**Background**

A supplier of end-of-line packaging cells needs a robot arm for palletizing, with a vacuum tool that carries two cartons at a time. People now stack these cartons by hand. Conveyors and pallets stand on any side of the arm. Later cells will hang heavier tools on the same arm.

**Goals**

- Carry 80 kg, tool included, at a reach of 2,061 mm from the vertical turning axis.
- Lay the top layer of a stack 1.8 m high, pallet included, up to 1.6 m from that axis.
- Serve the full circle.
- Keep cartons level, lean them by up to 10° to slip them against their neighbours, and turn them by 180° with the tool's lines attached.
- Move 12 cartons a minute. Each is 330 x 315 x 325 mm and weighs up to 7.5 kg.

**Constraints**

- 400 machines a year, at a works cost of 30,000 dollars or less without the control cabinet.
- No more than 900 kg in all, on a concrete floor, within 900 x 900 mm at floor level.
- Packing hall with paper dust and splashes: IP54.
- Supply: 200 V three-phase, 4.5 kW, and air at 6 bar. The cabinet stands apart, and its lines must unplug from the arm.
- The arm's foot keeps the arm family's pattern: eight 22 mm holes at 400 x 320 and 230 x 385 mm, and two 12 mm locating holes 195 mm from both centre lines.
- The tool flange keeps the family's 100 mm register, six M8 threads on an 80 mm circle and an 8 mm locating hole 40 mm from the centre.
- ISO 10218-1 applies. If the control fails at full speed, the main axes must still be stopped.
- The maker is a robot builder. It has no gear grinder, and tooling for any piece must pay for itself within a year's output.

**Design reasoning**

**What 80 kg at two metres asks**

The payload alone puts 80 x 9.81 x 1.916 = 1,504 N m on the shoulder when the links lie in line. With the links' own weight I estimate 3,520 N m there and 1,480 N m at the elbow. These two figures size most of the arm.

The stack sets the height. On a 1.8 m stack the wrist's axis stands at 1,800 + 142 (tool) + 175 (wrist) = 2,117 mm. If the arm stood on the floor, its shoulder would be at 540 mm, and links of 870 and 1,046 mm would reach only 1,233 mm out at that height. On a 700 mm pedestal they reach 1,848 mm.

**Five driven axes, no rods and no counterweight**

Parallel rods would keep the tool plumb without a motor, but they can't lean a carton by 10°. So the wrist gets its own bend axis, and the arm has five: swivel (S), shoulder (L), elbow (U), bend (B) and flange (T). A counterweight 0.6 m behind the shoulder would need 3,520 / (9.81 x 0.6) = 598 kg to balance the arm, which breaks the mass limit. A larger shoulder motor does the work instead.

The lower arm hangs on the turret's right side, and the forearm comes back over the middle. With 145 mm of shoulder offset, 870 mm of lower arm and a forearm 1,025 mm long on a 210 mm rise, the reach is 145 + 870 + 1,046 = 2,061 mm.

The wrist motors could sit at the wrist. Their 13 kg would ask 133 N m of the elbow, so they stand above the elbow, where they balance about its axis while the forearm is level. The two shafts down the forearm weigh about 8.6 kg and ask 46 N m. That saves 87 N m, most of what the elbow motor has to spare.

**Torque, axis by axis**

Stock servos drive cycloidal reducers whose main bearings also carry the links. I count 80 % efficiency. All but T turn at 170°/s; T turns at 350°/s.

- S: 23.5 N m through 118:1 would give 2,220 N m, so the reducer's 1,960 N m rules. Arm, rotor and load come to about 660 kg m² at full reach, so the 4,900 N m peak brings them to speed in some 0.4 s.
- L: 35 x 144 x 0.8 = 4,030 N m against 3,520.
- U: 15.9 x 125.21 x 0.8 = 1,590 N m against 1,480.
- B: the reducer's 412 N m rules. A load of 80 kg hanging 0.475 m below the axis, pushed at 10 m/s², asks 380. In a full-speed swing at full reach it pulls outward at 18 m/s² and asks about 680, which only the 1,029 N m peak covers, so such swings must be short.
- T: belt and mitre gears limit it to 58 N m. Tool and cartons, about 0.9 kg m², ask 27 N m to reach speed in 0.2 s. Its reducer is chosen for its bearings: at full swing 80 kg pulls outward at 18 m/s², 0.3 m below the flange, which tilts it with about 430 N m. It is rated for 784.

The wrist shafts turn at up to 4,420 rpm. At 30 mm thick they whirl near 6,000 rpm; at 25 mm it would be 5,000, too close. Each drives a bevel pinion on its own short splined shaft and bearing, so the forearm's growth with heat doesn't shift the mesh. One bevel pair turns B's reducer. The other brings T's drive onto the bend axis, and a toothed belt takes it down past the joint.

**A full circle, with cables and stops**

Cables round the outside would need a long loose loop to follow half a turn each way, so S has a hollow reducer, and five lines climb through a lined steel sleeve. They fill a third of its 67.5 mm bore. The motor stands beside the axis and drives a centre gear.

A fixed stop would cost about 23° of the circle: a 25 mm dog and a 57 mm ring meet at 205 mm radius. So the dog swings a lever between two rings, and stops 2° beyond half a turn. L and U have fixed rings. Every ring is ductile steel tube that stands its drive's peak, crushes in a runaway and is then renewed.

The arm harness runs from the turret up the lower arm and over the elbow, with free loops at both joints. Its upper clamp sits low, 450 mm above the shoulder, to keep the loop over the folded elbow wide. Three heavy-duty connectors, a user connector and an air port sit on the base's rear panel. A lithium cell on the hatch keeps the encoders counting when the cabinet is off.

**Castings at 400 a year**

Metal moulds for links this size wouldn't pay back in a year, and welded links would need jigs and many hours each, which a works cost of 30,000 dollars leaves no room for. Sand castings suit the number. They ask for draft, even walls and machining stock, and give hollow links with bosses where I want them.

Base and turret are iron, because their weight loads no motor. The lower arm is ductile iron with 10 mm walls: its weight costs the shoulder some torque, but iron keeps a slim section stiff. Elbow housing, forearm and wrist body are A356, because weight that far out loads L and U. The forearm is a 100 mm tube with 8 mm walls. If U and B peak together, the end of this tube nearer the elbow sees about 2,330 N m / 49,300 mm³ = 47 MPa. Sand-cast A356-T6 yields at about 165 MPa, but fatigue governs here and still has to be worked out, fillets included.

The pedestal is welded from S235 plate, and its top is faced after welding so that the iron foot lies flat. Small covers and plates are milled, turned or laser-cut, and shafts are turned and ground. Gears need ground flanks, so they are bought, like the motors, reducers, bearings and seals.

**Holding two cartons**

Each carton hangs on four 78 mm bellows cups. Counting 59 mm as effective, one cup holds about 165 N at 0.6 bar of vacuum, so four hold 660 N against a weight of 74 N. The cups draw the carton against two guide edges, which keep it level. One common chamber would drop both cartons if one leaked, so the body has two chambers with an ejector each. Both still lose their hold if the air supply fails; a reserve for that isn't in the model yet.

**Building and servicing it**

The pedestal comes first, then base, swivel drive, turret, shoulder and lower arm. The elbow is built with its drive, and the wrist on a bench round the forearm's head. The wrist shafts slide in from behind, and funnels guide them onto their splines. L's and U's input gears come out with their motors. Each of the six grease rooms has a nipple and an outlet. The panel is wired on the bench, and a side hatch gives access to the cable seal's screws.

**Check against the brief**

- 80 kg: to be tested. The estimates leave L 14 % and U 7 % when the load is held still; B needs its peak torque in a full-speed swing at full reach. Their root-mean-square torque over a cycle must be worked out before release.
- Reach: met, 2,061 mm. Top layer: met, 1,848 mm out, or 1,637 mm with the carton lifted over a full layer.
- Full circle: met, ±180°. Lean: met in the arm's own plane, 15° each way while the forearm points no more than 20° above level, which covers the stack at 1.6 m. It can't lean cartons sideways; the buyer must say if any neighbour asks for that.
- Turning with lines attached: to be tested. The controller allows 270° with the dress hose on, but I haven't worked out the hose's loop.
- 12 cartons a minute: to be tested. Two swings of 1.8 s, four lifts of 0.8 s and two grips of 0.5 s make 7.8 s, or 15 a minute.
- Carton grip: to be tested in full-speed swings; at rest the cups hold nearly nine times the weight.
- Mass: met, 800 kg, with pedestal and tool estimated. Floor: met, 780 mm square. The pull on the eight M20 anchors in the concrete is still to be calculated.
- IP54: to be tested. The cable sleeve is open and drains through the pedestal; a sealed wall shuts off the connector box.
- Supply: 200 V and 6 bar met; 4.5 kW to be measured over a cycle, since the motors' ratings add up to 14.1 kW.
- Unplugging: met, four connectors and an air fitting. Foot: met, eight 22 mm holes at 400 x 320 and 230 x 385 mm, two of 12 mm at 195 mm. Flange: met, 100 mm register, six M8 on 80 mm, 8 mm hole at 40 mm.
- ISO 10218-1: to be tested. Runaway stops: not met yet. The large rings should take 3.1 kJ against 2.9 on S and 2.8 on L, which is little reserve, and none if the failed control keeps the motor pushing: on L, 9,030 N m x 29 / 200 mm of crush adds 1.3 kJ and makes 4.1. Before any arm is released, all the rings must be sized anew for speed, motor and weight together, along with S's dog, lever and pivot and the lugs, abutments and bearings that they load, and proved in a crush test. The model doesn't have this change yet: it still has all these parts at their old sizes. B and T have only the controller's limits.
- 400 a year: sand castings and bought drives suit it.
- Cost: not costed, nor is it shown that patterns and core boxes pay back within a year; both need quotes. Sand castings, stock motors, one motor type for both wrist axes and the plate pedestal serve it.

One more weak spot: I expect the 26 mm harness to bend on 81 to 92 mm over the folded elbow, little over three diameters, where makers of flexing cable usually ask for seven or more. The loop must grow, or the harness be split into thinner cables. Then it needs a life test.

design.py (build123d, millimetres) builds the pieces and their assembly, and ends with product, the parts list, where each made piece names the folder of its shop programs. Its other words: bodies: what moves as one, the first standing still; joins: how the copies of a body hold; joints: a tree, each at 0 in the pose drawn; stops: copies that meet at the end of a range; couples: gears, screws, belts and cables; followers: pushed along until they touch; cables: drawn only; order: each copy with the way it comes from, and how far; show: about six seconds of the product at work; stands: false if it is held, hung or bolted down; mounted: what a wall, door or bench holds; pushed: stays until it is moved on; yearly: how many are made in a year; spec: the ratings, loads, sizes and flows of such a product; drives: what moves each axis; tools: tool points with their payload. Part 1 of 5:

FILE: design.py
"""Five-axis palletizing arm (80 kg, reach 2,061 mm) on a pedestal, with a vacuum tool for two cartons."""
import math
from bisect import bisect
from dataclasses import dataclass, replace
from functools import cache
from itertools import accumulate

from build123d import *


# ---------------------------------------------------------------- axes and pose
# Each link has its own frame: x forward, y to the robot's left, z up.
PEDESTAL_H = 700
SHOULDER_X, SHOULDER_Z = 145, 540
LOWER_ARM_L = 870
ELBOW_RISE, FOREARM_L = 210, 1025
WRIST_L = 175
SWIVEL, SHOULDER, FOREARM_DROP, TOOL_TURN = -9, -3, 45, 20

BASE = Pos(0, 0, PEDESTAL_H) * Rot(0, 0, -90)
TURRET = BASE * Rot(0, 0, SWIVEL)
LOWER = TURRET * Pos(SHOULDER_X, 0, SHOULDER_Z) * Rot(0, SHOULDER, 0)
UPPER = LOWER * Pos(0, 0, LOWER_ARM_L) * Rot(0, FOREARM_DROP - SHOULDER, 0)
FORE = UPPER * Pos(FOREARM_L, 0, ELBOW_RISE)
WRIST = FORE * Rot(0, -FOREARM_DROP, 0)
TOOL = WRIST * Pos(0, 0, -WRIST_L) * Rot(0, 0, TOOL_TURN)

# ---------------------------------------------------------------- shop standards
STOCK = 3  # on cast faces that are machined
DRAFT = 1.5
PLAY = 0.06  # comes off every spigot and sliding seat
BACKLASH = 0.03  # comes off every spline and bevel tooth
SPUR_BACKLASH = 0.1  # modules a pair: their centres are fixed, and S's may close by 0.27 and the wrist's by 0.2 before both flanks touch
SLOT_PLAY, SLOT_ROOM = 0.05, 0.5  # of a dowel in its slot: across it, and each way along it
SLIP, TIGHT = -0.02, 0.01  # on the shaft: under a keyed hub, and ground to k5 under a bearing
SHIM = 0.5  # chosen at assembly from 0.2 to 0.8, for a bevel pair's backlash or a shaft's end float
GREASE_PORT, PORT_STUD = 8, 6.5
SPOT_FACE, WASHER_T = 2, 1.6
PLUG_SEAT = (24, SPOT_FACE)  # a spot face in the cast skin, on which an outlet plug's bonded seal lies
SNAP_T, SNAP_GROOVE = 1.2, (1.3, 0.6)  # a snap ring, and its groove's width and depth
# Radial shaft seals: shaft, bore, width. The open side of each faces its grease
SEALS = {"Sleeve seal": (80, 100, 10), "L seal": (50, 68, 8), "U seal": (40, 55, 8), "Rear seal": (25, 35, 7), "Pinion seal": (20, 30, 7), "Pitch seal": (20, 28, 6), "Cross seal": (14, 28, 7)}
# End stops are rings of ductile steel tube against cast abutments; a lug strikes them a little beyond the controller's limit
# A ring stands its drive's peak (S 32, L 45, U 24 kN), is crushed in a runaway, and is then renewed. At 170 degrees a second, arm, rotor and 80 kg bring 2.9 kJ on S, 2.8 on L and 0.7 on U.
# The large ring gives way at 65 kN and takes 3.1 kJ in 29 mm, with 120 kN at most; the elbow's gives way at 32 kN and takes 1.4 kJ in 27 mm, with 60 kN at most.
L_LIMITS, U_LIMITS, OVERRUN = (-90, 135), (-115, 80), 2
BUFFER, ELBOW_BUFFER = (57, 14), (45, 9)  # diameter, wall
BUFFER_L, BUFFER_SCREW, CRADLE, LUG_D = 20, 5, 13, 40  # the cradle that is milled in an abutment is so much wider than its ring
PITCH = {3: 0.5, 4: 0.7, 5: 0.8, 6: 1, 8: 1.25, 10: 1.5, 12: 1.75, 16: 2, 20: 2.5}
TAP_DRILL = {3: 2.5, 4: 3.3, 5: 4.2, 6: 5, 8: 6.8, 10: 8.5, 12: 10.2, 16: 14, 20: 17.5}
CLEAR = {3: 3.4, 4: 4.5, 5: 5.5, 6: 6.6, 8: 9, 10: 11, 12: 13.5, 16: 17.5, 20: 22}
HEAD = {3: (5.5, 2.5), 4: (7, 3), 5: (8.5, 4), 6: (10, 5), 8: (13, 6), 10: (16, 8), 12: (18, 10), 16: (24, 14), 20: (30, 17)}  # diameter, socket
KEYS = {10: (3, 3, 1.8, 1.4), 12: (4, 4, 2.5, 1.8), 15: (5, 5, 3, 2.3), 19: (6, 6, 3.5, 2.8), 24: (8, 7, 4, 3.3), 35: (10, 8, 5, 3.3)}  # DIN 6885 by shaft: width, height, depth in shaft, depth in hub
ADD, CUT = Mode.ADD, Mode.SUBTRACT


# ---------------------------------------------------------------- places
def way(axis):
    return Vector(*[int(axis[0] + "1") * (axis[1] == k) for k in "XYZ"])


def point(axis, level, spot=(0, 0)):
    """The point at that level along the axis; a spot holds the two other coordinates, in the order x, y, z."""
    k = "XYZ".index(axis[-1])
    return Vector(*spot[:k], level, *spot[k:])


def on(axis, level, spot=(0, 0), turn=0):
    """A place whose z points along the axis."""
    return Plane(point(axis, level, spot), (0, 1, 0) if axis[1] == "X" else (1, 0, 0), way(axis)).location * Rot(0, 0, turn)


def polar(r, angle, centre=(0, 0)):
    return centre[0] + r * math.cos(math.radians(angle)), centre[1] + r * math.sin(math.radians(angle))


def ring(d, angles, centre=(0, 0), start=0):
    """Spots on a bolt circle: a count, evenly spaced, or a list of angles."""
    angles = [360 * k / angles for k in range(angles)] if isinstance(angles, int) else angles
    return tuple(polar(d / 2, start + a, centre) for a in angles)


def clusters(count, step, start):
    """Angles of three groups of screws, which sit between a reducer's crankshafts."""
    return [start + 120 * g + step * (k - (count - 1) / 2) for g in range(3) for k in range(count)]


def four(u, v, centre=(0, 0)):
    return tuple((centre[0] + a * u, centre[1] + b * v) for a, b in ((1, 1), (-1, 1), (-1, -1), (1, -1)))


# ---------------------------------------------------------------- sketches
def outline(corners):
    """A sketch through corners (u, v) or (u, v, radius)."""
    ends, edges = [], []
    for k, c in enumerate(corners):
        a, p, b = (Vector(*q[:2]) for q in (corners[k - 1], c, corners[(k + 1) % len(corners)]))
        if len(c) < 3 or not c[2]:
            ends.append((p, p))
            continue
        back, ahead = (a - p).normalized(), (b - p).normalized()
        half = math.acos(back.dot(ahead)) / 2
        ends.append((p + back * (c[2] / math.tan(half)), p + ahead * (c[2] / math.tan(half))))
        edges.append(Edge.make_three_point_arc(ends[-1][0], p + (back + ahead).normalized() * (c[2] / math.sin(half) - c[2]), ends[-1][1]))
    edges += [Edge.make_line(a[1], b[0]) for a, b in zip(ends, ends[1:] + ends[:1]) if (a[1] - b[0]).length > 1e-6]
    return Face(Wire.combine(edges, 1e-5)[0])


def rect(u0, u1, v0, v1, r=0):
    return outline([(u0, v0, r), (u1, v0, r), (u1, v1, r), (u0, v1, r)])


def disc(d, spot=(0, 0)):
    return Face(Wire.make_circle(d / 2, Plane((*spot, 0))))


def slot(a, b, width):
    return rect(min(a[0], b[0]) - width / 2, max(a[0], b[0]) + width / 2, min(a[1], b[1]) - width / 2, max(a[1], b[1]) + width / 2, width / 2)


def laid_at(sketch, axis, level):
    """The sketch moved to that level; its u and v become a spot's two coordinates."""
    return {"X": Plane.YZ.offset(level), "Y": Plane.XZ.offset(-level), "Z": Plane.XY.offset(level)}[axis[-1]] * sketch


# ---------------------------------------------------------------- features of the part that is being built
def pad(sketch, axis, start, end, taper=0, mode=ADD):
    """Extrudes a sketch from one level to another; with taper it narrows on the way."""
    face, along = laid_at(sketch, axis, start), point(axis, end - start)
    face = face if face.normal_at().dot(along) > 0 else -face
    return extrude(face, along.length, dir=along.normalized(), taper=taper, mode=mode)


def spin(profile, axis="Z", spot=(0, 0), mode=ADD):
    """Revolves a half section of corners (radius, level)."""
    plane = {"X": Plane.YX, "Y": Plane.XY, "Z": Plane.XZ}[axis[-1]]
    return revolve(Pos(point(axis, 0, spot)) * (plane * outline(profile)), Axis(point(axis, 0, spot), point(axis, 1)), mode=mode)


def plug(profile, place):
    return Solid.revolve(Plane.XZ * outline(profile), 360, Axis.Z).moved(place)


@dataclass(frozen=True)
class Holes:
    """Drilled holes in the face that looks along axis. thread: tapped so deep; sink: a counterbore's diameter and depth; over: metal that stands above the face."""
    axis: str
    level: float
    spots: tuple
    d: float
    depth: float
    thread: float = 0
    through: bool = False
    sink: tuple = None
    ream: bool = False
    over: float = 0

    def solids(self):
        r = (TAP_DRILL[self.d] if self.thread else self.d) / 2
        steps = [(0, self.over), (self.sink[0] / 2, self.over), (self.sink[0] / 2, -self.sink[1]), (self.d / 2, -self.sink[1])] if self.sink else [(0, self.over), (self.d / 2, self.over)]
        if 0 < self.thread < self.depth:
            steps += [(self.d / 2, -self.thread), (r, -self.thread)]
        r = self.d / 2 if self.thread >= self.depth else r
        steps += [(r, -self.depth), (0, -self.depth - (0 if self.through else r * math.tan(math.radians(20))))]
        return [plug(steps, on(self.axis, self.level, s)) for s in self.spots]

    def threads(self, pitch=None):
        return [{"male": False, "d": self.d, "pitch": pitch or PITCH[self.d], "from": list(point(self.axis, self.level, s)), "to": list(point(self.axis, self.level, s) - way(self.axis) * self.thread)} for s in self.spots]


def tapped(axis, level, spots, size, thread, through=0, **more):
    return Holes(axis, level, tuple(spots), size, through or thread + 3 * PITCH[size], thread, bool(through), **more)


def clear(axis, level, spots, size, depth, **more):
    return Holes(axis, level, tuple(spots), CLEAR[size], depth, through=True, **more)


@dataclass(frozen=True)
class Seat:
    """A round recess from level, depth deep. cored: the hole that is there before; fit: finished to H7; lead: its chamfer; boss: what stays standing in its middle."""
    axis: str
    level: float
    spot: tuple
    d: float
    depth: float
    cored: float = 0
    fit: bool = False
    lead: float = 0
    boss: float = 0

    def solids(self):
        r, b, c = self.d / 2, self.boss / 2, self.lead
        if b:
            return [plug([(b - c, 0), (r, 0), (r, -self.depth), (b, -self.depth), *([(b, -c)] if c else [])], on(self.axis, self.level, self.spot))]
        return [plug([(0, 0), (r + c, 0), *([(r, -c)] if c else []), (r, -self.depth), (0, -self.depth)], on(self.axis, self.level, self.spot))]


@dataclass(frozen=True)
class Flat:
    """A face milled at level over a rectangle (u0, u1, v0, v1) or a ring (spot, diameter, diameter of the hole in it)."""
    axis: str
    level: float
    area: tuple
    stock: float = STOCK

    def solids(self):
        sketch = rect(*self.area) if len(self.area) == 4 else disc(self.area[1], self.area[0])
        return [Solid.extrude(laid_at(sketch, self.axis, self.level), way(self.axis) * (self.stock + 1))]


@dataclass(frozen=True)
class Pocket:
    """A milled pocket with the outline of a sketch."""
    axis: str
    level: float
    sketch: Face
    depth: float

    def solids(self):
        return [Solid.extrude(laid_at(self.sketch, self.axis, self.level), way(self.axis) * -self.depth)]


@dataclass(frozen=True)
class Groove:
    """A ring's groove in a bore; its far flank lies at level. size: its width and depth."""
    axis: str
    level: float
    spot: tuple
    bore: float
    size: tuple = SNAP_GROOVE
    ring: str = "snap ring"

    def solids(self):
        r, width = self.bore / 2 + self.size[1], self.size[0]
        return [plug([(0, 0), (r, 0), (r, width), (0, width)], on(self.axis, self.level, self.spot))]


def grease_port(axis, level, spot, depth, **more):
    return tapped(axis, level, [spot], GREASE_PORT, 11, through=depth, **more)


def zero_mark(axis, level, spot):
    """Two such dots face each other across a joint at its zero; they give an encoder its count of turns back"""
    return Holes(axis, level, (spot,), 4, 2, over=1.5)


@dataclass(frozen=True)
class Stop:
    """A buffer ring on the face at level. It is struck along heading and bears in a cradle; a screw through its back only keeps it there."""
    axis: str
    level: float
    spot: tuple
    heading: float
    size: tuple

    def ahead(self, distance):
        return polar(distance, self.heading, self.spot)

    @property
    def place(self):
        return on(self.axis, self.level, self.spot, self.heading)

    @property
    def cradle(self):
        return Seat(self.axis, self.level + int(self.axis[0] + "1") * BUFFER_L, self.ahead(0.2 - CRADLE / 2), self.size[0] + CRADLE, BUFFER_L)

    @property
    def thread(self):
        return tapped(self.axis, self.level, [self.ahead((self.size[0] - self.size[1]) / 2)], BUFFER_SCREW, 12)


def struck(level, pivot, lug_r, limit, sense, ring_r, size):
    """The stop for a lug that reaches its limit at that angle about the pivot; sense is 1 if it runs anticlockwise."""
    apart, angle = (LUG_D + size[0]) / 2, limit + sense * OVERRUN
    lug, spot = polar(lug_r, angle, pivot), polar(ring_r, angle + sense * math.degrees(math.acos((lug_r ** 2 + ring_r ** 2 - apart ** 2) / (2 * lug_r * ring_r))), pivot)
    return Stop("-Y", level, spot, math.degrees(math.atan2(spot[1] - lug[1], spot[0] - lug[0])), size)


def blend(casting, r):
    """Rounds the joint between the last feature and the rest."""
    fillet(casting.edges(Select.NEW), r)


def dowel_slot(axis, level, spot, d, depth, towards=(0, 0)):
    """A slot that points at the pilot or the other dowel, so that its dowel only sets the angle"""
    ends = [tuple(Vector(spot) + (Vector(towards) - Vector(spot)).normalized() * k)[:2] for k in (SLOT_ROOM, -SLOT_ROOM)]
    return Pocket(axis, level, slot(*ends, d + SLOT_PLAY), depth)


def machine(*features):
    for feature in features:
        add(feature.solids(), mode=CUT, clean=False)


# ---------------------------------------------------------------- sculpted bodies
def cross_section(x, y0, y1, z0, z1, n, mid, slope):
    """The outline across X at x: y0 to y1 wide at height mid, z0 to z1 high. n: 2 an ellipse, 6 nearly square. Both halves lean in from mid by slope, the draft."""
    y, half, edges = (y0 + y1) / 2, (y1 - y0) / 2, []
    for high in (z1 - mid, z0 - mid):
        lean = min(slope * abs(high), 0.6 * half)
        turns = [k * math.pi / 400 for k in range(401)]
        rise = [abs(math.sin(t)) ** (2 / n) if 0 < k < 400 else 0 for k, t in enumerate(turns)]
        fine = [Vector(x, y + (half - lean * r) * math.copysign(abs(math.cos(t)) ** (2 / n), math.cos(t)), mid + high * r) for t, r in zip(turns, rise)]
        run = [0, *accumulate((b - a).length for a, b in zip(fine, fine[1:]))]
        spots = [(bisect(run, s := run[-1] * k / 12) - 1, s) for k in range(1, 12)]
        points = [fine[0], *(fine[i] + (fine[i + 1] - fine[i]) * ((s - run[i]) / (run[i + 1] - run[i])) for i, s in spots), fine[-1]]
        ways = [Vector(0, -lean, side * high).normalized() * (run[-1] / 12) for side in (1, -1)]
        edges.append(Edge.make_spline(points, ways, parameters=list(range(13)), scale=False))
    return Wire(edges)


def even(rows, count=20):
    """Rows at even steps, on curves that pass through the given ones and never overshoot them."""
    steps = [b[0] - a[0] for a, b in zip(rows, rows[1:])]
    rates = [[(v - u) / h for u, v in zip(a, b)] for a, b, h in zip(rows, rows[1:], steps)]
    slopes = [rates[0], *([2 * p * q / (p + q) if p * q > 0 else 0 for p, q in zip(a, b)] for a, b in zip(rates, rates[1:])), rates[-1]]
    out = []
    for i in range(count):
        s, k = i * sum(steps) / (count - 1), 0
        while k < len(steps) - 1 and s > steps[k]:
            s, k = s - steps[k], k + 1
        t, h = s / steps[k], steps[k]
        out.append([(1 + 2 * t) * (1 - t) ** 2 * a + t * (1 - t) ** 2 * h * p + t * t * (3 - 2 * t) * b + t * t * (t - 1) * h * q for a, b, p, q in zip(rows[k], rows[k + 1], slopes[k], slopes[k + 1])])
    return out


def body(rows, wall=0, mid=0, at=Plane.XY):
    """A smooth solid along X through rows (x, y0, y1, z0, z1, n), widest at the parting mid. With wall: the room inside it."""
    rows = [(r[0], r[1] + wall, r[2] - wall, r[3] + wall, r[4] - wall, r[5]) for r in rows]
    return Solid.make_loft([at * cross_section(*r, mid, math.tan(math.radians(DRAFT))) for r in even(rows)])


# ---------------------------------------------------------------- bought drives
@dataclass(frozen=True)
class Motor:
    """An AC servo with brake and absolute encoder; flange, pilot and shaft have the standard sizes. Its flange face is z = 0, and its shaft points to +z."""
    name: str
    side: float
    pilot: float
    bolts: float
    screw: int
    flange: float
    length: float
    shaft: int
    collar: int
    key: float
    reach: float
    end_screw: int
    kg: float
    lead: float
    shoulder, seal = 5, 7

    @property
    def seal_d(self):
        return {40: 55, 30: 42, 25: 35}[self.collar]

    @property
    def holes(self):
        return clear("+Z", 0, ring(self.bolts, 4, start=45), self.screw, self.flange)

    @property
    def shaft_thread(self):
        return tapped("+Z", self.reach, [(0, 0)], self.end_screw, 3 * self.end_screw)

    @property
    def levels(self):
        """Where the stator housing, the brake housing and the encoder cap end."""
        return -round(0.62 * self.length), -round(0.86 * self.length), -self.length

    @property
    def plugs(self):
        """The mouths of the power and brake plug and of the encoder plug; both open to -y."""
        return Vector(self.side * 5 / 8 + 6, -44, self.levels[0] - self.side / 7), Vector(self.side / 4 + 12, -30, self.levels[1] - 13)


SERVO = "FKM shaft oil seal, thermal protector, 24 V brake, absolute encoder"
S_MOTOR = Motor(f"AC servo motor 200 V 3.7 kW 23.5 Nm 180 mm, to 3800 rpm, {SERVO}", 180, 114.3, 200, 12, 18, 280, 35, 40, 56, 79, 8, 24, 16)
L_MOTOR = Motor(f"AC servo motor 200 V 5.5 kW 35 Nm 180 mm, to 4500 rpm, {SERVO}", 180, 114.3, 200, 12, 18, 245, 35, 40, 56, 79, 8, 28, 20)
U_MOTOR = Motor(f"AC servo motor 200 V 2.5 kW 15.9 Nm 130 mm, to 4000 rpm, {SERVO}", 130, 110, 145, 8, 12, 215, 24, 30, 40, 58, 6, 13, 13)
W_MOTOR = Motor(f"AC servo motor 200 V 1.2 kW 4 Nm 110 mm, to 5000 rpm, {SERVO}", 110, 95, 130, 8, 12, 185, 19, 25, 40, 55, 6, 6.5, 10)


@dataclass(frozen=True)
class Reducer:
    """A two-stage cycloidal reducer with its own angular contact bearings and output seal. The case's mounting face is z = 0; the flange and the output lie toward +z."""
    name: str
    ratio: float
    d: float
    flange: float
    pilot: float
    back: float
    carrier: float
    front: float
    bore: float
    case_holes: Holes
    out_holes: Holes
    kg: float
    dowel: tuple
    nose: tuple = None


S_BOLT_ANGLES = [28 + 11.25 * k for k in (*range(5), *range(14, 25))]
S_BOLT_D, S_OUT_D, L_BOLT_D, L_OUT_D, U_BOLT_D, U_OUT_D, B_BOLT_D, B_OUT_D, T_BOLT_D, T_OUT_D = 286, 180, 304, 200, 220, 135, 175, 122, 123, 66
L_BOLT_START = 10
B_OUT_ANGLES = [s * a for a in (15, 70, 97, 124) for s in (1, -1)]
T_BOLT_ANGLES = [-90 + 26 * k for k in range(-5, 6)]
T_OUT_ANGLES = [s * a for a in (45, 75, 105, 135) for s in (1, -1)]
S_DOWEL, L_DOWEL, U_DOWEL, B_DOWEL, T_DOWEL = (-S_OUT_D / 2, 0), (0, -L_OUT_D / 2), (0, U_OUT_D / 2), (-B_OUT_D / 2, 0), (T_OUT_D / 2, 0)
TURRET_DOWEL = (S_BOLT_D / 2, 0)
S_GEAR = Reducer("hollow cycloidal reducer 1960 Nm, 34.86:1", 34.86, 308, 44, 260, 38, 230, 52, 120, tapped("-Z", 0, ring(S_BOLT_D, [-a for a in S_BOLT_ANGLES]), 12, 26), tapped("+Z", 52, ring(S_OUT_D, 9), 16, 30), 42, (S_DOWEL, 12))
L_GEAR = Reducer("cycloidal reducer 4900 Nm, 144:1, with input gear", 144, 325, 22, 284, 52, 245, 62, 52, clear("+Z", 22, ring(L_BOLT_D, 16, start=L_BOLT_START), 12, 22), tapped("+Z", 62, ring(L_OUT_D, clusters(5, 18, 90)), 16, 30), 57, (L_DOWEL, 12))
U_GEAR = Reducer("cycloidal reducer 1600 Nm, 125.21:1, with input gear", 125.21, 240, 20, 200, 50, 170, 50, 42, clear("+Z", 20, ring(U_BOLT_D, 12, start=15), 10, 20), tapped("+Z", 50, ring(U_OUT_D, clusters(4, 20, 30)), 12, 24), 24, (U_DOWEL, 10))
B_GEAR = Reducer("cycloidal reducer 412 Nm, 105:1, with input shaft", 105, 190, 12, 160, 20, 140, 34, 22, clear("+Z", 12, ring(B_BOLT_D, 12, start=15), 6, 12), tapped("+Z", 34, ring(B_OUT_D, B_OUT_ANGLES), 8, 17), 9.3, (B_DOWEL, 6), (160, 20))
# T's reducer is sized by its bearings: swung at full speed and reach, 80 kg tilt the flange with 430 N m.
T_GEAR = Reducer("cycloidal reducer 245 Nm, 41:1, tilting moment 784 Nm, with input shaft", 41, 133, 12, 80, 16, 94, 35, 22, clear("+Z", 12, ring(T_BOLT_D, [-a for a in T_BOLT_ANGLES]), 5, 12), tapped("+Z", 35, ring(T_OUT_D, T_OUT_ANGLES), 6, 13), 3.8, (T_DOWEL, 6), (112, 20))


@dataclass(frozen=True)
class Bevel:
    """A bevel gear; back is the distance from the apex to the back of its hub."""
    module: float
    teeth: int
    mate: int
    face: float
    bore: int
    back: float

    @property
    def cone(self):
        """Pitch angle, cone distance and the toe's share of it."""
        angle = math.atan2(self.teeth, self.mate)
        distance = self.module * self.teeth / 2 / math.sin(angle)
        return angle, distance, 1 - self.face / distance

    @property
    def toe(self):
        angle, distance, share = self.cone
        return round(share * (distance * math.cos(angle) + 1.6 * self.module * math.sin(angle)), 1)

    @property
    def tip(self):
        """Where its shaft ends, so that the end screw clamps the hub."""
        return self.toe + 0.5


# At B's peak the pinion carries 8.2 N m and the gear 12.4; their keys bear under 60 MPa.
PINION, CROWN, MITRE = Bevel(2, 16, 24, 9, 12, 40), Bevel(2, 24, 16, 9, 15, 28), Bevel(1.5, 20, 20, 6, 10, 28)

# ---------------------------------------------------------------- pedestal
PED_TOP, PED_TOP_T, PED_CORNER = 516, 25, 42
PED_FOOT, PED_FOOT_T = 780, 20
PED_WALL_T, PED_WAIST, PED_LEAN = 12, 484, 5
PED_ANCHORS = four(350, 240) + four(240, 350)

# ---------------------------------------------------------------- base
FOOT, FOOT_T = 455, 32
FOOT_BOLTS = four(200, 160) + four(115, 192.5)  # the arm family's foot: eight 22 mm holes, 400 x 320 and 230 x 385
FOOT_DOWELS = ((195, 195), (-195, 195))
BASE_H, BASE_BORE = 180, 250
BOX_W, BOX_H, BOX_FRONT, BOX_BACK = 280, 215, -205, -376
PANEL_T, FIELDBUS_T = 4, 2
PANEL_SCREWS = tuple((y, z) for y in (-126, 0, 126) for z in (13, 106, 200) if y or z != 106)
MAIN_PLUG, ARM_PLUG, ENCODER_PLUG, USER_PLUG, FIELDBUS, AIR_PORT, EARTH_STUD = (-6, 106), (-70, 106), (88, 141), (93, 54), (46, 54), (42, 141), (-106, 106)
SIZE_24B, SIZE_10B, HOUSING_W, HOUSING_CUT = 130, 83, 32, (35, -18)  # heavy-duty housings: screws 32 x 130 and 32 x 83; the cut-out is 35 wide and 18 shorter
OVER_LEVERS = 57  # a housing's width over its two locking levers
HOUSINGS = {"Main connector": (MAIN_PLUG, SIZE_24B), "Arm connector": (ARM_PLUG, SIZE_24B), "Encoder connector": (ENCODER_PLUG, SIZE_10B)}
USER_HOLES = (17.45, 17.45)  # a round receptacle of shell size 24, 34.9 square
PLUG_SCREWS = tuple(s for spot, size in HOUSINGS.values() for s in four(HOUSING_W / 2, size / 2, spot)) + four(*USER_HOLES, USER_PLUG)
FIELDBUS_SCREWS = four(16, 16, FIELDBUS)
# A hatch in the box's right side lets a hand and a ratchet reach the transit's screws while the panel is on; its cover carries the back-up cell
HATCH_Y, HATCH_AT, HATCH, HATCH_LAND = -150, (-306, 110), (88, 132), 22
HATCH_SCREWS = tuple((HATCH_AT[0] + u * (HATCH[0] + HATCH_LAND) / 2, HATCH_AT[1] + v * (HATCH[1] + HATCH_LAND) / 2) for u in (-1, 1) for v in (-1, 0, 1))
BOARD, BOARD_T, BOARD_AT, STANDOFF_H = (76, 44), 1.6, (HATCH_AT[0], 140), 8
BOARD_HOLES, BOARD_PLUG, HOLDER_PEGS = four(34, 18), (11, -13), ((-23.25, 13), (23.25, 1))
SWIVEL_FLANGE_D, SWIVEL_FLANGE_TOP, SWIVEL_SPIGOT_H = 356, 210, 5
SWIVEL_BOLTS = ring(332, 12, start=20)
FLANGE_PIN = polar(166, 5)
SLEEVE_D, SLEEVE_BORE, SLEEVE_SEAT, SLEEVE_BOTTOM, SLEEVE_TOP, LINER_T = 82, 72, SEALS["Sleeve seal"][0], 163, 402, 2
# A wall shuts the connector box off from the drum, which is open to the sleeve and drains through the pedestal; a rubber transit in it seals and grips the cables
WALL_REAR, TRANSIT_Z, TRANSIT_D, TRANSIT_L = BOX_FRONT - 12, 76, 100, 38
# The cables' places (x, y) in the sleeve, and their diameters; they fill a third of the liner
HARNESS_D, AIR_D, ENCODER_D = 26, 10, 10
BUNDLE = {"arm": ((-6, -15), HARNESS_D), "air": ((-25, -1), AIR_D), "S": ((-15, 16), S_MOTOR.lead), "L": ((15, 11), L_MOTOR.lead), "encoders": ((1, 26), ENCODER_D)}
# S turns a full circle, so its stop gives way: the turret's dog swings a lever against one of two buffers
DOG_R, STOP_PAD_Z, LEVER_AT, LEVER_L, LEVER_W, LEVER_T, LEVER_SWING, PIVOT_D = 205, 228, (-300, 0), 120, 30, 20, 21, 20
PIVOT_SUNK, CRUSH_SWING = 19, 20  # the pivot's shoulder stands in a bored seat; the lever swings so much further while a ring is crushed
LEVER_PLAY = 1  # under the pivot's head: the lever is plate as rolled, whose thickness scatters by 0.8 either way
LEVER_STOPS = [Stop("+Z", STOP_PAD_Z, polar((LEVER_W + BUFFER[0]) / 2, s * (LEVER_SWING + 90), polar(75, s * LEVER_SWING, LEVER_AT)), s * (LEVER_SWING + CRUSH_SWING / 2 + 90), BUFFER) for s in (1, -1)]
STOP_PAD = [(-330, -26, 14), (-310, -130, 14), (-234, -130, 14), (-208, -56, 12), (-208, 56, 12), (-234, 130, 14), (-310, 130, 14), (-330, 26, 14)]
S_ABUTMENT = [(-305, 66, 6), (-262, 66), (-227, 88, 4), (-239, 126, 11), (-305, 126, 11)]
S_ZERO = (-217, -30)  # a pin through the turret's rim drops into the base here when S is at zero

BASE_UNDER = [Flat("-Z", 0, (BOX_BACK - 10, FOOT / 2 + 4, -FOOT / 2 - 4, FOOT / 2 + 4)),
              Pocket("-Z", 0, rect(186, 245, -112, 112, 14), 12),
              Holes("-Z", 0, FOOT_DOWELS, 12, FOOT_T + SPOT_FACE, through=True, ream=True)]
BASE_TOP = [Flat("+Z", STOP_PAD_Z, (-334, -204, -62, 62)), *[stop.cradle for stop in LEVER_STOPS],
            Seat("+Z", STOP_PAD_Z, LEVER_AT, PIVOT_D, PIVOT_SUNK, fit=True, lead=0.5), tapped("+Z", STOP_PAD_Z - PIVOT_SUNK, [LEVER_AT], 16, 26), Holes("+Z", STOP_PAD_Z, (S_ZERO,), 6, 10, ream=True),
            Flat("+Z", BASE_H, ((0, 0), 372, 240)),
            Seat("+Z", BASE_H, (0, 0), BASE_BORE, 8, cored=240, fit=True, lead=1),
            tapped("+Z", BASE_H, SWIVEL_BOLTS, 12, 26), Holes("+Z", BASE_H, (FLANGE_PIN,), 10, 16, ream=True),
            clear("+Z", FOOT_T + SPOT_FACE, FOOT_BOLTS, 20, FOOT_T + SPOT_FACE, sink=(38, SPOT_FACE), over=4)]
BASE_REAR = [Flat("-X", BOX_BACK, (-BOX_W / 2 - 8, BOX_W / 2 + 8, -4, BOX_H + 4)), tapped("-X", BOX_BACK, PANEL_SCREWS, 6, 14)]


def hatch_area(land=0):
    return tuple(middle + s * (size / 2 + land) for middle, size in zip(HATCH_AT, HATCH) for s in (-1, 1))


BASE_HATCH = [Flat("-Y", HATCH_Y, hatch_area(HATCH_LAND + 2)), tapped("-Y", HATCH_Y, HATCH_SCREWS, 6, 14)]
BASE_JIG = [stop.thread for stop in LEVER_STOPS]

# ---------------------------------------------------------------- turret
TURRET_Z, TURRET_R, TURRET_SIDE, RIM_TOP, DECK, DOME = 258, 228, 212, 287, 328, 391
MODULE_S, S_PINION_TEETH, CENTRE_TEETH, S_GEAR_Z, S_GEAR_W = 2, 31, 105, 312, 20
S_MOTOR_ANGLE, SEAL_Z = 135, DOME - 15
S_MOTOR_AT = polar(MODULE_S * (S_PINION_TEETH + CENTRE_TEETH) / 2, S_MOTOR_ANGLE)
S_MOTOR_SCREWS = ring(S_MOTOR.bolts, 4, S_MOTOR_AT, S_MOTOR_ANGLE + 45)
CENTRE_BORE, CENTRE_SCREWS = 92, ring(106, 6)
L_AXIS, L_DISC_R, L_SEAT_Y, L_MOTOR_Y, L_MOTOR_TURN = (SHOULDER_X, SHOULDER_Z), 172, -78, 25, 24
L_MOTOR_SCREWS = ring(L_MOTOR.bolts, 4, L_AXIS, 45 - L_MOTOR_TURN)
GUSSET_Y, GUSSET_T = 105, 15
BLOCK_X, BLOCK_Z, BLOCK, BLOCK_BOSS_TOP = 105, 293, (28, 64, 20), DECK - 2
BLOCK_SCREWS = tuple((x, BLOCK_Z + dz) for x in (BLOCK_X, -BLOCK_X) for dz in (-19, 19))
BRACKET_AT, BRACKET_SPAN = (-44, 273), 50
SIDE_SCREWS = tuple((BRACKET_AT[0] + s * BRACKET_SPAN / 2, BRACKET_AT[1]) for s in (1, -1))
S_OUTLET, L_INLET = grease_port("+Z", DOME - 0.5, polar(85, 215), 17, sink=PLUG_SEAT), grease_port("+Y", 0, polar(128, 68, L_AXIS), 28)
HORN = [(190, 378), (272, 312, 5), (272, 296, 5), (190, 262)]
L_STOP_R, L_BUFFER_R, L_LUG_ANGLE = 200, 206, 20
DOG_D, DOG_L, DOG_DEPTH = 25, 70, 44
L_STOPS = [struck(L_SEAT_Y, L_AXIS, L_STOP_R, 90 - limit + s * L_LUG_ANGLE, s, L_BUFFER_R, BUFFER) for limit, s in zip(L_LIMITS, (1, -1))]
STOP_EAR, STOP_EAR_T = [(60, 408), (60, DOME - 4), (-54, DOME - 4), (-54, 452, 16), (0, 492)], 32  # carries the rear stop
L_ABUTMENTS = [(-50, DOME - 4), (20, DOME - 4), (20, 404, 4), (-50, 404, 4)], [(76, 320), (150, 296), (172, 296), (172, 350, 4), (76, 350)]  # on the dome and on the deck


def drain(level, axis, start, end):
    """A groove under a motor's flange lets out what a worn seal passes, before it reaches the brake"""
    return Pocket("+Y", level, slot((axis[0], axis[1] - start), (axis[0], axis[1] - end), 8), 7)


TURRET_BOLTS = clear("+Z", DECK, ring(S_BOLT_D, S_BOLT_ANGLES), 12, DECK - TURRET_Z, sink=(20, SPOT_FACE), over=4)
TURRET_UNDER = [Flat("-Z", TURRET_Z, ((0, 0), 510, 250)),
                Seat("-Z", TURRET_Z, (0, 0), S_GEAR.pilot, S_GEAR.back + 2, cored=252, fit=True, lead=1),
                Seat("-Z", SEAL_Z - 2, (0, 0), SLEEVE_SEAT + 8, DOME - SEAL_Z + 7, cored=SLEEVE_SEAT, fit=True),  # the motor's seat is placed from this bore
                Seat("-Z", SEAL_Z - 2, (0, 0), SEALS["Sleeve seal"][1], SEALS["Sleeve seal"][2] + 2, cored=SLEEVE_SEAT + 8, fit=True),
                dowel_slot("-Z", TURRET_Z, TURRET_DOWEL, 10, 14), Holes("-Z", TURRET_Z, ((DOG_R, 0),), DOG_D, DOG_DEPTH, ream=True),
                Holes("-Z", TURRET_Z, (S_ZERO,), 6, RIM_TOP - TURRET_Z + 3, through=True, ream=True)]
TURRET_TOP = [Flat("+Z", DOME, (S_MOTOR_AT, 244, 76)),
              Seat("+Z", DOME, S_MOTOR_AT, S_MOTOR.pilot, 5, cored=76, fit=True, lead=1),
              tapped("+Z", DOME, S_MOTOR_SCREWS, 12, 22)]
TURRET_RIGHT = [Flat("-Y", L_SEAT_Y, (L_AXIS, 2 * L_DISC_R + 6, 274)),
                Seat("-Y", L_SEAT_Y, L_AXIS, L_GEAR.pilot, L_GEAR.back + 2, cored=276, fit=True, lead=1),
                Seat("-Y", L_SEAT_Y + L_GEAR.back + 3, L_AXIS, 60, 12, cored=54, fit=True),  # the motor's pilot is centred on this bore
                tapped("-Y", L_SEAT_Y, ring(L_BOLT_D, 16, L_AXIS, L_BOLT_START), 12, 28),
                *[stop.cradle for stop in L_STOPS],
                Flat("-Y", -TURRET_SIDE, (-135, 135, TURRET_Z - 5, DECK + 4)),
                tapped("-Y", -TURRET_SIDE, BLOCK_SCREWS, 10, 20), tapped("-Y", -TURRET_SIDE, SIDE_SCREWS, 6, 12)]
L_SEAL_Y = L_MOTOR_Y - 37
TURRET_LEFT = [Flat("+Y", L_MOTOR_Y, (L_AXIS, 244, 54)),
               Seat("+Y", L_MOTOR_Y, L_AXIS, L_MOTOR.pilot, 5, cored=54, fit=True, lead=1),
               Seat("+Y", L_MOTOR_Y - 5, L_AXIS, SEALS["L seal"][1], L_MOTOR_Y - 5 - L_SEAL_Y, cored=54, fit=True, lead=0.5),
               drain(L_MOTOR_Y, L_AXIS, 28, 108),
               tapped("+Y", L_MOTOR_Y, L_MOTOR_SCREWS, 12, 22),
               Flat("+Y", TURRET_SIDE, (-135, 135, TURRET_Z - 5, DOME + 5)),
               tapped("+Y", TURRET_SIDE, BLOCK_SCREWS, 10, 20), tapped("+Y", TURRET_SIDE, SIDE_SCREWS, 6, 12)]
TURRET_JIG = [S_OUTLET, L_INLET, *[stop.thread for stop in L_STOPS], zero_mark("+Z", SHOULDER_Z + L_DISC_R, (SHOULDER_X, L_SEAT_Y + 8)),
              Holes("+Y", 0, ring(L_BOLT_D, [22.5 * k for k in range(6)], L_AXIS, L_BOLT_START), 6, 10)]

# ---------------------------------------------------------------- lower arm
ARM_PLANE = Plane((0, 0, 0), (0, 0, 1), (0, 1, 0))
ARM_PARTING, ARM_WALL = -190, 10
ARM_ROWS = [(30, -160, 160, -208, -98, 4), (95, -145, 145, -232, -98, 4), (170, -121, 121, -243, -101, 4), (250, -102, 102, -245, -118, 4), (360, -94, 94, -250, -148, 4),
            (470, -93, 93, -266, -164, 4), (640, -97, 97, -268, -164, 4), (740, -107, 107, -254, -150, 4), (810, -114, 114, -220, -135, 4), (860, -116, 116, -202, -131, 4)]
ARM_ROOM = [(178, -116, 116, -243, -104, 4), *ARM_ROWS[3:8]]
ARM_WINDOWS, ARM_WINDOW_D = (300, 535), 70
L_HUB_R, L_HUB_IN, L_HUB_OUT, L_HUB_FLOOR = 175, -90, -213, -172
U_HUB_R, U_HUB_IN, U_HUB_OUT, U_HUB_FLOOR = 128, -125, -205, -163
U_SEAT_Y, U_MOTOR_Y = -85, 6
U_AXIS = (0, LOWER_ARM_L)
L_OUT_Y, U_OUT_Y = L_SEAT_Y - L_GEAR.front, U_SEAT_Y - U_GEAR.front
CLAMP_Y, CLAMP_LEVELS, CLAMP_SPAN = -272, (330, 450), 46  # the upper clamp sits low, so that the harness loops widely over the folded elbow
CLAMP_PAD_T = 18
ZERO_PAD_Y, POINTER_T, POINTER_SCREWS = -96, 2, ((0, 196), (0, 222))
L_LUGS, LUG_GAP = ring(2 * L_STOP_R, (90 - L_LUG_ANGLE, 90 + L_LUG_ANGLE)), 4
U_STOP_R, U_LUG_ANGLE = 165, -75
U_LUG = polar(U_STOP_R, U_LUG_ANGLE, U_AXIS)
L_OUTLET, U_OUTLET = grease_port("-Y", L_HUB_FLOOR, (0, 0), 28), grease_port("-Y", U_HUB_FLOOR, U_AXIS, 24)

ARM_INSIDE = [Flat("+Y", L_HUB_IN, ((0, 0), 2 * L_HUB_R + 4, 320)),
              Seat("+Y", L_HUB_IN, (0, 0), L_GEAR.d + 4, 19, cored=319),
              Seat("+Y", L_HUB_IN - 19, (0, 0), L_GEAR.d + 4, 6, cored=236),
              Seat("+Y", L_HUB_IN - 25, (0, 0), L_GEAR.carrier, L_HUB_IN - 25 - L_OUT_Y, cored=228, fit=True, lead=1),
              Seat("+Y", L_OUT_Y + STOCK, (0, 0), 228, STOCK, cored=60),
              clear("+Y", L_OUT_Y, L_GEAR.out_holes.spots, 16, L_OUT_Y - L_HUB_FLOOR + STOCK),
              dowel_slot("+Y", L_OUT_Y, L_DOWEL, 12, 16),
              Flat("+Y", U_HUB_IN, (U_AXIS, 2 * U_HUB_R + 4, 160)),
              Seat("+Y", U_HUB_IN, U_AXIS, U_GEAR.carrier, U_HUB_IN - U_OUT_Y, cored=50, fit=True, lead=1),
              clear("+Y", U_OUT_Y, [(x, LOWER_ARM_L + z) for x, z in U_GEAR.out_holes.spots], 12, U_OUT_Y - U_HUB_FLOOR + STOCK),
              dowel_slot("+Y", U_OUT_Y, (U_DOWEL[0], LOWER_ARM_L + U_DOWEL[1]), 10, 14, U_AXIS),
              tapped("+Y", ZERO_PAD_Y, POINTER_SCREWS, 6, 9)]
ARM_OUTSIDE = [Seat("-Y", L_HUB_FLOOR - STOCK, (0, 0), L_OUT_D + 30, STOCK, cored=L_OUT_D - 30, boss=L_OUT_D - 30),
               Seat("-Y", U_HUB_FLOOR - STOCK, U_AXIS, U_OUT_D + 24, STOCK, cored=U_OUT_D - 24, boss=U_OUT_D - 24),
               *[Flat("-Y", CLAMP_Y, (-48, 48, z - 30, z + 30)) for z in CLAMP_LEVELS],
               tapped("-Y", CLAMP_Y, [(s * CLAMP_SPAN / 2, z) for z in CLAMP_LEVELS for s in (1, -1)], 6, 10),
               *[Seat("-Y", port.level - STOCK, port.spots[0], 22, STOCK) for port in (L_OUTLET, U_OUTLET)]]
ARM_JIG = [L_OUTLET, U_OUTLET, zero_mark("-X", 1.5 - U_HUB_R, (U_HUB_IN - 8, LOWER_ARM_L))]

# ---------------------------------------------------------------- elbow housing and wrist drive: all
ELBOW_PLANE = Plane((0, 0, ELBOW_RISE), (1, 0, 0), (0, 1, 0))
CASE_X, NOSE_X, WALL_X, MOTOR_PLATE_T = 115, 330, 163, 18
ELBOW_ROWS = [(CASE_X - STOCK, -76, 76, -122, 122, 6), (175, -82, 82, -122, 122, 5), (240, -88, 88, -110, 110, 3.2), (300, -85, 85, -87, 87, 2), (NOSE_X + STOCK, -84, 84, -84, 84, 2)]
ELBOW_DRUM_R = 126
SHAFT_Y, MODULE_W, WRIST_TEETH, WRIST_GEAR_W, WRIST_GEAR_L = 20, 1.5, 24, 14, 24
W_MOTOR_Y, W_MOTOR_X = SHAFT_Y + MODULE_W * WRIST_TEETH, CASE_X - MOTOR_PLATE_T
FORE_AXIS, SHAFT_SPOTS = (0, ELBOW_RISE), ((SHAFT_Y, 0), (-SHAFT_Y, 0))
FORE_PILOT, FORE_BOLT_D = 110, 144
FORE_DOWEL = (0, FORE_BOLT_D / 2)
PLATE_SCREWS = four(76, 63) + ((0, 66), (0, -66))
RETAINER_SCREWS, RETAINER_T = ((0, 25), (0, -25)), 3
ELBOW_PAD_Y, ELBOW_PAD_X = 126, 175
ELBOW_PAD_SCREWS = ((ELBOW_PAD_X, ELBOW_RISE - BRACKET_SPAN / 2), (ELBOW_PAD_X, ELBOW_RISE + BRACKET_SPAN / 2))
CASE_TOP = ELBOW_RISE + 83
U_INLET = grease_port("+Y", U_MOTOR_Y, polar(88, 200), 42)
CASE_INLET, CASE_OUTLET = grease_port("-Y", -122, (134, ELBOW_RISE - 20), 28), grease_port("+Z", CASE_TOP, (134, 0), 33, sink=PLUG_SEAT)
U_STOPS, U_EAR_D = [struck(U_SEAT_Y, (0, 0), U_STOP_R, U_LUG_ANGLE + limit, s, U_STOP_R, ELBOW_BUFFER) for limit, s in zip(U_LIMITS, (-1, 1))], 56
U_EAR_ANGLES = [math.degrees(math.atan2(*stop.ahead(ELBOW_BUFFER[0] / 2)[::-1])) for stop in U_STOPS]  # half of an ear lies under the ring, and half rises behind it
U_ABUTMENT = [(132, -8, 3), (189, -8, 3), (189, 23, 21), (132, 32, 3)]
U_SEAL_Y, REAR_BEARING = U_MOTOR_Y - 28, (20, 37, 9)


def raised(spots):
    return tuple((y, ELBOW_RISE + z) for y, z in spots)


ELBOW_RIGHT = [Flat("-Y", U_SEAT_Y, ((0, 0), 2 * ELBOW_DRUM_R, 190)),
               Seat("-Y", U_SEAT_Y, (0, 0), U_GEAR.pilot, U_GEAR.back + 2, cored=192, fit=True, lead=1),
               Seat("-Y", U_SEAT_Y + U_GEAR.back + 3, (0, 0), 49, 11, cored=44, fit=True),  # the motor's pilot is centred on this bore
               tapped("-Y", U_SEAT_Y, U_GEAR.case_holes.spots, 10, 24),
               *[stop.cradle for stop in U_STOPS],
               Flat("-Y", -ELBOW_PAD_Y, (ELBOW_PAD_X - 22, ELBOW_PAD_X + 22, ELBOW_RISE - 46, ELBOW_RISE + 46)),
               tapped("-Y", -ELBOW_PAD_Y, ELBOW_PAD_SCREWS, 6, 14),
               CASE_INLET]
ELBOW_LEFT = [Flat("+Y", U_MOTOR_Y, ((0, 0), 204, 44)),
              Seat("+Y", U_MOTOR_Y, (0, 0), U_MOTOR.pilot, 5, cored=44, fit=True, lead=1),
              Seat("+Y", U_MOTOR_Y - 5, (0, 0), SEALS["U seal"][1], U_MOTOR_Y - 5 - U_SEAL_Y, cored=44, fit=True, lead=0.5),
              drain(U_MOTOR_Y, (0, 0), 22, 74),
              tapped("+Y", U_MOTOR_Y, U_MOTOR.holes.spots, 8, 18),
              U_INLET,
              Flat("+Y", ELBOW_PAD_Y, (ELBOW_PAD_X - 22, ELBOW_PAD_X + 22, ELBOW_RISE - 46, ELBOW_RISE + 46)),
              tapped("+Y", ELBOW_PAD_Y, ELBOW_PAD_SCREWS, 6, 14)]
PLATE_DOWELS = ((-35, 65), (35, -65))
ELBOW_REAR = [Flat("-X", CASE_X, (-128, 128, ELBOW_RISE - 80, ELBOW_RISE + 82)),
              Seat("-X", WALL_X - STOCK, FORE_AXIS, 92, STOCK),
              Holes("-X", WALL_X, raised(SHAFT_SPOTS), 32, 22, through=True),
              *[Seat("-X", WALL_X, s, *REAR_BEARING[1:], cored=32, fit=True, lead=0.4) for s in raised(SHAFT_SPOTS)],
              *[Seat("-X", WALL_X + REAR_BEARING[2], s, SEALS["Rear seal"][1], SEALS["Rear seal"][2] + 1, cored=32, fit=True) for s in raised(SHAFT_SPOTS)],
              tapped("-X", WALL_X, raised(RETAINER_SCREWS), 5, 11),
              tapped("-X", CASE_X, raised(PLATE_SCREWS), 6, 16),
              Holes("-X", CASE_X, raised(PLATE_DOWELS), 6, 12, ream=True)]
NOSE_NECK = Seat("+X", NOSE_X, FORE_AXIS, 306, 20, fit=True, lead=0.5, boss=166)  # milled round, where the casting has a flange for clamping
ELBOW_FRONT = [Flat("+X", NOSE_X, (FORE_AXIS, 176, 100)),
               Seat("+X", NOSE_X, FORE_AXIS, FORE_PILOT, 8, cored=100, fit=True, lead=1),
               tapped("+X", NOSE_X, ring(FORE_BOLT_D, 8, FORE_AXIS, 22.5), 10, 24),
               Holes("+X", NOSE_X, raised([FORE_DOWEL]), 8, 14, ream=True)]
ELBOW_JIG = [CASE_OUTLET, *[stop.thread for stop in U_STOPS], zero_mark("-X", 2 - ELBOW_DRUM_R, (U_SEAT_Y + 8, 0))]

# ---------------------------------------------------------------- forearm (its frame lies in the wrist's centre)
ROOT_X, ROOT_T, ROOT_D, FORE_WALL = NOSE_X - FOREARM_L, 22, 164, 8
FORE_ROWS = [(-682, -61, 61, -61, 61, 2), (-630, -60, 60, -60, 60, 2), (-465, -50, 50, -50, 50, 2), (-200, -50, 50, -50, 50, 2), (-145, -50, 49, -49, 49, 2), (-95, -50, 45, -39, 39, 2.6), (-15, -52, 44, -36, 36, 3)]
FORE_ROOM_END = -70  # the wall is even right up to the head
HEAD_R, HEAD_LEFT, HEAD_RIGHT, HEAD_FLANGE_R, HEAD_FLANGE_T, HEAD_BORE = 48, 47, -58, 74, 12, 56
# Each pinion stands on a short shaft in a double-row bearing of its own, so the forearm's growth with heat doesn't shift the mesh
PINION_BEARING, CAP_D, CAP_T, CAP_X = (15, 35, 15.9), 37, 7, 29
FRONT = -PINION.back - SHIM
PINION_SHOULDER = FRONT - PINION_BEARING[2]
PINION_SEAL_X = PINION_SHOULDER - SEALS["Pinion seal"][2] - 1.6
JOURNAL_SCREWS = ring(76, 4, start=45)
B_OUTLET = grease_port("+Z", HEAD_R + 3, (0, 30), 26, sink=PLUG_SEAT)
FORE_PADS, FORE_PAD_Z, HOSE_D, HOSE_SPAN = (-415, -215), 56, 32, 52

FORE_LEFT = [Flat("+Y", HEAD_LEFT, ((0, 0), 2 * HEAD_R + 4, 50), 5),
             Seat("+Y", HEAD_LEFT, (0, 0), HEAD_BORE, HEAD_LEFT - HEAD_RIGHT + 6, cored=50, fit=True, lead=0.5),
             clear("+Y", HEAD_RIGHT + HEAD_FLANGE_T + 1, ring(B_OUT_D, B_OUT_ANGLES), 8, HEAD_FLANGE_T + 6, sink=(16, 1), over=10)]
FORE_RIGHT = [Flat("-Y", HEAD_RIGHT, ((0, 0), 2 * HEAD_FLANGE_R + 4, 50), 5), dowel_slot("-Y", HEAD_RIGHT, B_DOWEL, 6, 10)]
FORE_REAR = [Flat("-X", ROOT_X - 6, ((0, 0), 126, 90), 5),
             Seat("-X", ROOT_X - 6, (0, 0), ROOT_D + 6, 6, fit=True, lead=1, boss=FORE_PILOT - PLAY),
             clear("-X", ROOT_X, ring(FORE_BOLT_D, 8, start=22.5), 10, ROOT_T + 4),
             Holes("-X", ROOT_X, (FORE_DOWEL,), 8.1, 14)]
FORE_BACKFACE = Seat("+X", ROOT_X + ROOT_T + 10, (0, 0), ROOT_D + 6, 10, boss=125)
# From, to, diameter, lead-in. No chamfer mill reaches the seal's seat, so a short step leads the seal in
PINION_BORES = [(HEAD_R + 1, -30, CAP_D, 0), (-30, PINION_SHOULDER, PINION_BEARING[1], 0.5), (PINION_SHOULDER, PINION_SHOULDER - 1, SEALS["Pinion seal"][1] + 0.4, 0),
                (PINION_SHOULDER - 1, PINION_SEAL_X, SEALS["Pinion seal"][1], 0), (PINION_SEAL_X, -75, 26, 0)]
FORE_FRONT = [Seat("+X", start, s, d, start - end, fit=d > 26, lead=lead) for start, end, d, lead in PINION_BORES for s in SHAFT_SPOTS]
FORE_GROOVES = [Groove("+X", FRONT, s, PINION_BEARING[1]) for s in SHAFT_SPOTS]
FORE_JIG = [tapped("+Z", FORE_PAD_Z, [(x, s * HOSE_SPAN / 2) for x in FORE_PADS for s in (1, -1)], 6, 11), tapped("+Y", HEAD_LEFT, JOURNAL_SCREWS, 5, 15), B_OUTLET,
            zero_mark("+Y", HEAD_RIGHT + HEAD_FLANGE_T + 2.5, (HEAD_FLANGE_R - 4, 0))]

# ---------------------------------------------------------------- wrist
RING_R, RING_IN, RING_OUT, WRIST_PARTING = 95, -59, -80, -70
RELIEF_Y = -34  # the bridge sweeps 2.4 above the heads of the B carrier screws
WRIST_BOTTOM, SIDE_IN, SIDE_FLOOR, SIDE_OUT, COVER_OUT = -124, 49, 63, 88, 100
BELT_PITCH, PULLEY_TEETH, BELT_LENGTH = 5, 24, 295
CROSS_Z = 0.5 - (BELT_LENGTH - BELT_PITCH * PULLEY_TEETH) / 2  # the idler takes up the millimetre of slack
IDLER_TEETH, IDLER_AT, IDLER_THROW = 18, (11.3, -50), 1.5  # its throw suits belts of 294.6 to 295.5
IDLER_SCREW = (IDLER_AT[0], IDLER_AT[1] - IDLER_THROW)
CROSS_AXIS, CROSS_PILOT, CROSS_BORE, CROSS_CORE = (0, CROSS_Z), 40, 36, 28
SIDE_OUTLINE = [(-52, -117, 24), (52, -117, 24), (52, 50, 22), (-52, 50, 22)]
SIDE_SCREWS_W = four(27, 10, (0, CROSS_Z - 4))
COVER_SCREWS = tuple((s * 42, z) for z in (36, -32, -92) for s in (1, -1))
B_COVER_Y, B_COVER_OUT = RING_OUT - B_GEAR.flange, -125
FLANGE_D, FLANGE_T, FLANGE_RECESS = 100, 18, 50  # the arm family's tool flange: register 100, recess 50, six M8 on 80, dowels 8 and 6
FLANGE_SCREWS, FLANGE_DOWEL = ring(80, 6, start=30), (-40, 0)

T_INLET = grease_port("-Y", RING_OUT, (13, -105), 68)  # a grease gun's coupler of up to 21 passes the reducer's rim
WRIST_RIGHT = [Flat("-Y", RING_OUT, (-RING_R - 3, RING_R + 3, WRIST_BOTTOM - 8, RING_R + 3)),
               Seat("-Y", RING_OUT, (0, 0), B_GEAR.pilot, RELIEF_Y - RING_OUT, cored=152, fit=True, lead=1),
               tapped("-Y", RING_OUT, B_GEAR.case_holes.spots, 6, 19, through=24),
               T_INLET, zero_mark("-Y", RING_OUT, (0, WRIST_BOTTOM + 6))]
WRIST_LEFT = [Flat("+Y", SIDE_IN, (-62, 62, WRIST_BOTTOM - 8, -58)),
              Seat("+Y", SIDE_IN, CROSS_AXIS, CROSS_BORE, 73, cored=CROSS_CORE),  # leaves the mitre gear 2 all round
              Seat("+Y", SIDE_IN, CROSS_AXIS, CROSS_PILOT, 6.5, cored=CROSS_BORE, fit=True, lead=0.5),
              tapped("+Y", SIDE_IN, SIDE_SCREWS_W, 6, 19)]
WRIST_UNDER = [Flat("-Z", WRIST_BOTTOM, (-74, 74, RING_OUT - 4, SIDE_IN + 4), 5),
               Seat("-Z", WRIST_BOTTOM, (0, 0), T_GEAR.pilot, T_GEAR.back + 1, fit=True, lead=0.5),
               Seat("-Z", WRIST_BOTTOM + T_GEAR.back + 1, (0, 0), 42, 18),
               tapped("-Z", WRIST_BOTTOM, ring(T_BOLT_D, T_BOLT_ANGLES), 5, 14.5)]
WRIST_JIG = [zero_mark("+Y", RING_IN, (B_BOLT_D / 2, 0))]

# ---------------------------------------------------------------- vacuum tool (its frame lies in the flange's face)
ADAPTER_L, ADAPTER_TOP, BODY_TOP, BODY_BOTTOM = 148, 4, -36, -90
ADAPTER_SECTION = [(-60, ADAPTER_TOP, 6), (-92, BODY_TOP + 4, 2), (-92, BODY_TOP), (-48, BODY_TOP), (-42, -21, 4), (42, -21, 4), (48, BODY_TOP), (92, BODY_TOP), (92, BODY_TOP + 4, 2), (60, ADAPTER_TOP, 6)]
BODY_X, BODY_Y, CHAMBER, CHAMBER_DEPTH = 82, 188, (49, 14, 172), 44
OUTLET_WAY = 16  # T's outlet plug and its spent grease come down through the middle of the tool, between the chambers
BODY_SCREWS, BODY_DOWELS = four(67, 62), four(58, 76)[::2]
CLIP_AT, CLIP_TURN, CLIP_REACH, CLIP_T = (26, -12), 40, 9, 1
GASKET_T, GASKET_SET = 1.5, 1.2  # metal stops the squeeze at a fifth
CUP_PLATE_T, END_T, GUIDE_T = 10, 12, 6
CUP_Z, CARTON_TOP, CUP_D = BODY_BOTTOM - CUP_PLATE_T, -142, 78
CUPS, CUP_STEM = four(41, 80) + four(41, 160), 10  # at 0.6 bar of vacuum a cup holds 165 N; four resist 80 N m of tipping, and a 7.5 kg carton asks 24
GASKET_EDGE = (58, 181)
CUP_PLATE_SCREWS = four(70, 100) + four(70, 160) + ((70, 0), (-70, 0))
EJECTOR_Y, EJECTOR_SPAN, SWITCH_AT = 122, 140, (-34, 162)
END_SCREWS = tuple((x, z) for x in (69, -69) for z in (-48, -78))
GUIDE_SCREWS = tuple((y, z) for y in (138, -138) for z in (-56, -74))
CARTON = (330, 315, 325)
BRACKET_T = 6
HOSE_BRACKET_Y = -BODY_Y - END_T
HOSE_CLAMP_AT, DISTRIBUTOR_AT = (-2, 130), (12, 26)

# ================================================================ castings
# Each has a skin (the outside as cast, with its stock) and cores (its rooms, with their prints).
@cache
def base_skin():
    h = FOOT / 2
    corner = [(h - 14, 84, 20), (h, 104, 20), (h, h - 30, 25), (h - 30, h, 25), (88, h, 20), (68, h - 14, 20)]
    plan = [c for a, b, step in ((1, 1, 1), (-1, 1, -1), (-1, -1, 1), (1, -1, -1)) for c in [(a * x, b * y, r) for x, y, r in corner[::step]]]
    with BuildPart() as base:
        spin([(0, 10), (195, 10), (182, 146), (180, 150), (179, BASE_H + STOCK), (0, BASE_H + STOCK)])
        with BuildPart(mode=Mode.PRIVATE) as rib:
            with BuildSketch(Plane.XY.offset(20)):
                add(rect(150, 219, -11, 11, 8))
            with BuildSketch(Plane.XY.offset(138)):
                add(rect(150, 195, -7.5, 7.5, 6))
            loft()
        with PolarLocations(0, 4, 45):
            add(rib.part)
        blend(base, 6)
        with BuildPart(mode=Mode.PRIVATE) as foot:
            pad(outline(plan), "Z", -STOCK, FOOT_T + SPOT_FACE, DRAFT)
            fillet(foot.edges().group_by(Axis.Z)[-1], 3)
        add(foot.part)
        blend(base, 5)
        with BuildPart(mode=Mode.PRIVATE) as box:
            pad(rect(BOX_BACK - 30, BOX_FRONT + 5, -BOX_W / 2 - 3, BOX_W / 2 + 3, 12), "Z", -STOCK, BOX_H, 1)
            fillet(box.edges().group_by(Axis.Z)[-1], 6)
            pad(rect(BOX_FRONT - 30, -90, -BOX_W / 2 + 1, BOX_W / 2 - 1, 12), "Z", -STOCK, 172, 1)
            split(bisect_by=Plane.YZ.offset(BOX_BACK - STOCK))
        add(box.part)
        pad(rect(*hatch_area(HATCH_LAND + 1), 12), "Y", 8 - BOX_W / 2, HATCH_Y - STOCK)
        pad(outline(STOP_PAD), "Z", BOX_H - 6, STOP_PAD_Z + STOCK, 3)
        for s in (1, -1):
            pad(outline([(x, s * y, *r) for x, y, *r in S_ABUTMENT[::s]]), "Z", STOP_PAD_Z, STOP_PAD_Z + BUFFER_L, 3)
    return base.part


@cache
def base_cores():
    with BuildPart() as core:
        spin([(0, -40), (162, -40), (166, -STOCK), (176, 20, 10), (168, 128, 10), (150, 148, 10), (120, 152), (120, BASE_H + 5), (116, BASE_H + 40), (0, BASE_H + 40)])
        pad(rect(-126, 126, 14, 158, 14), "X", -60, BOX_FRONT + 2)
        pad(rect(-128, 128, 14, BOX_H - 12, 14), "X", WALL_REAR, BOX_BACK + 22)
        boss = TRANSIT_D / 2 + 12
        pad(outline([(-boss, 10), (boss, 10), (boss, TRANSIT_Z + boss, 56), (-boss, TRANSIT_Z + boss, 56)]), "X", WALL_REAR, WALL_REAR + TRANSIT_L, mode=CUT)
        pad(disc(TRANSIT_D, (0, TRANSIT_Z)), "X", WALL_REAR - 5, WALL_REAR + TRANSIT_L + 5)
        spin([(0, STOP_PAD_Z - 60), (20, STOP_PAD_Z - 60, 8), (24, BOX_H), (0, BOX_H)], "Z", LEVER_AT, CUT)
        pad(rect(-114, 114, 26, BOX_H - 28, 12), "X", BOX_BACK + 23, BOX_BACK - 10)
        pad(rect(*hatch_area(), 12), "Y", -120, HATCH_Y - 10)
        with BuildPart(mode=Mode.PRIVATE) as rear_print:
            pad(rect(BOX_BACK - 60, BOX_BACK + 20, -BOX_W / 2 - 12, BOX_W / 2 + 12, 10), "Z", -STOCK, BOX_H + 8, DRAFT)
            pad(rect(BOX_BACK - 20, -FOOT / 2 - 1, HATCH_Y - 40, 14 - BOX_W / 2, 10), "Z", -STOCK, BOX_H + 8, DRAFT)
            add(base_skin(), mode=CUT)
        add(rear_print.part)
    return [core.part]
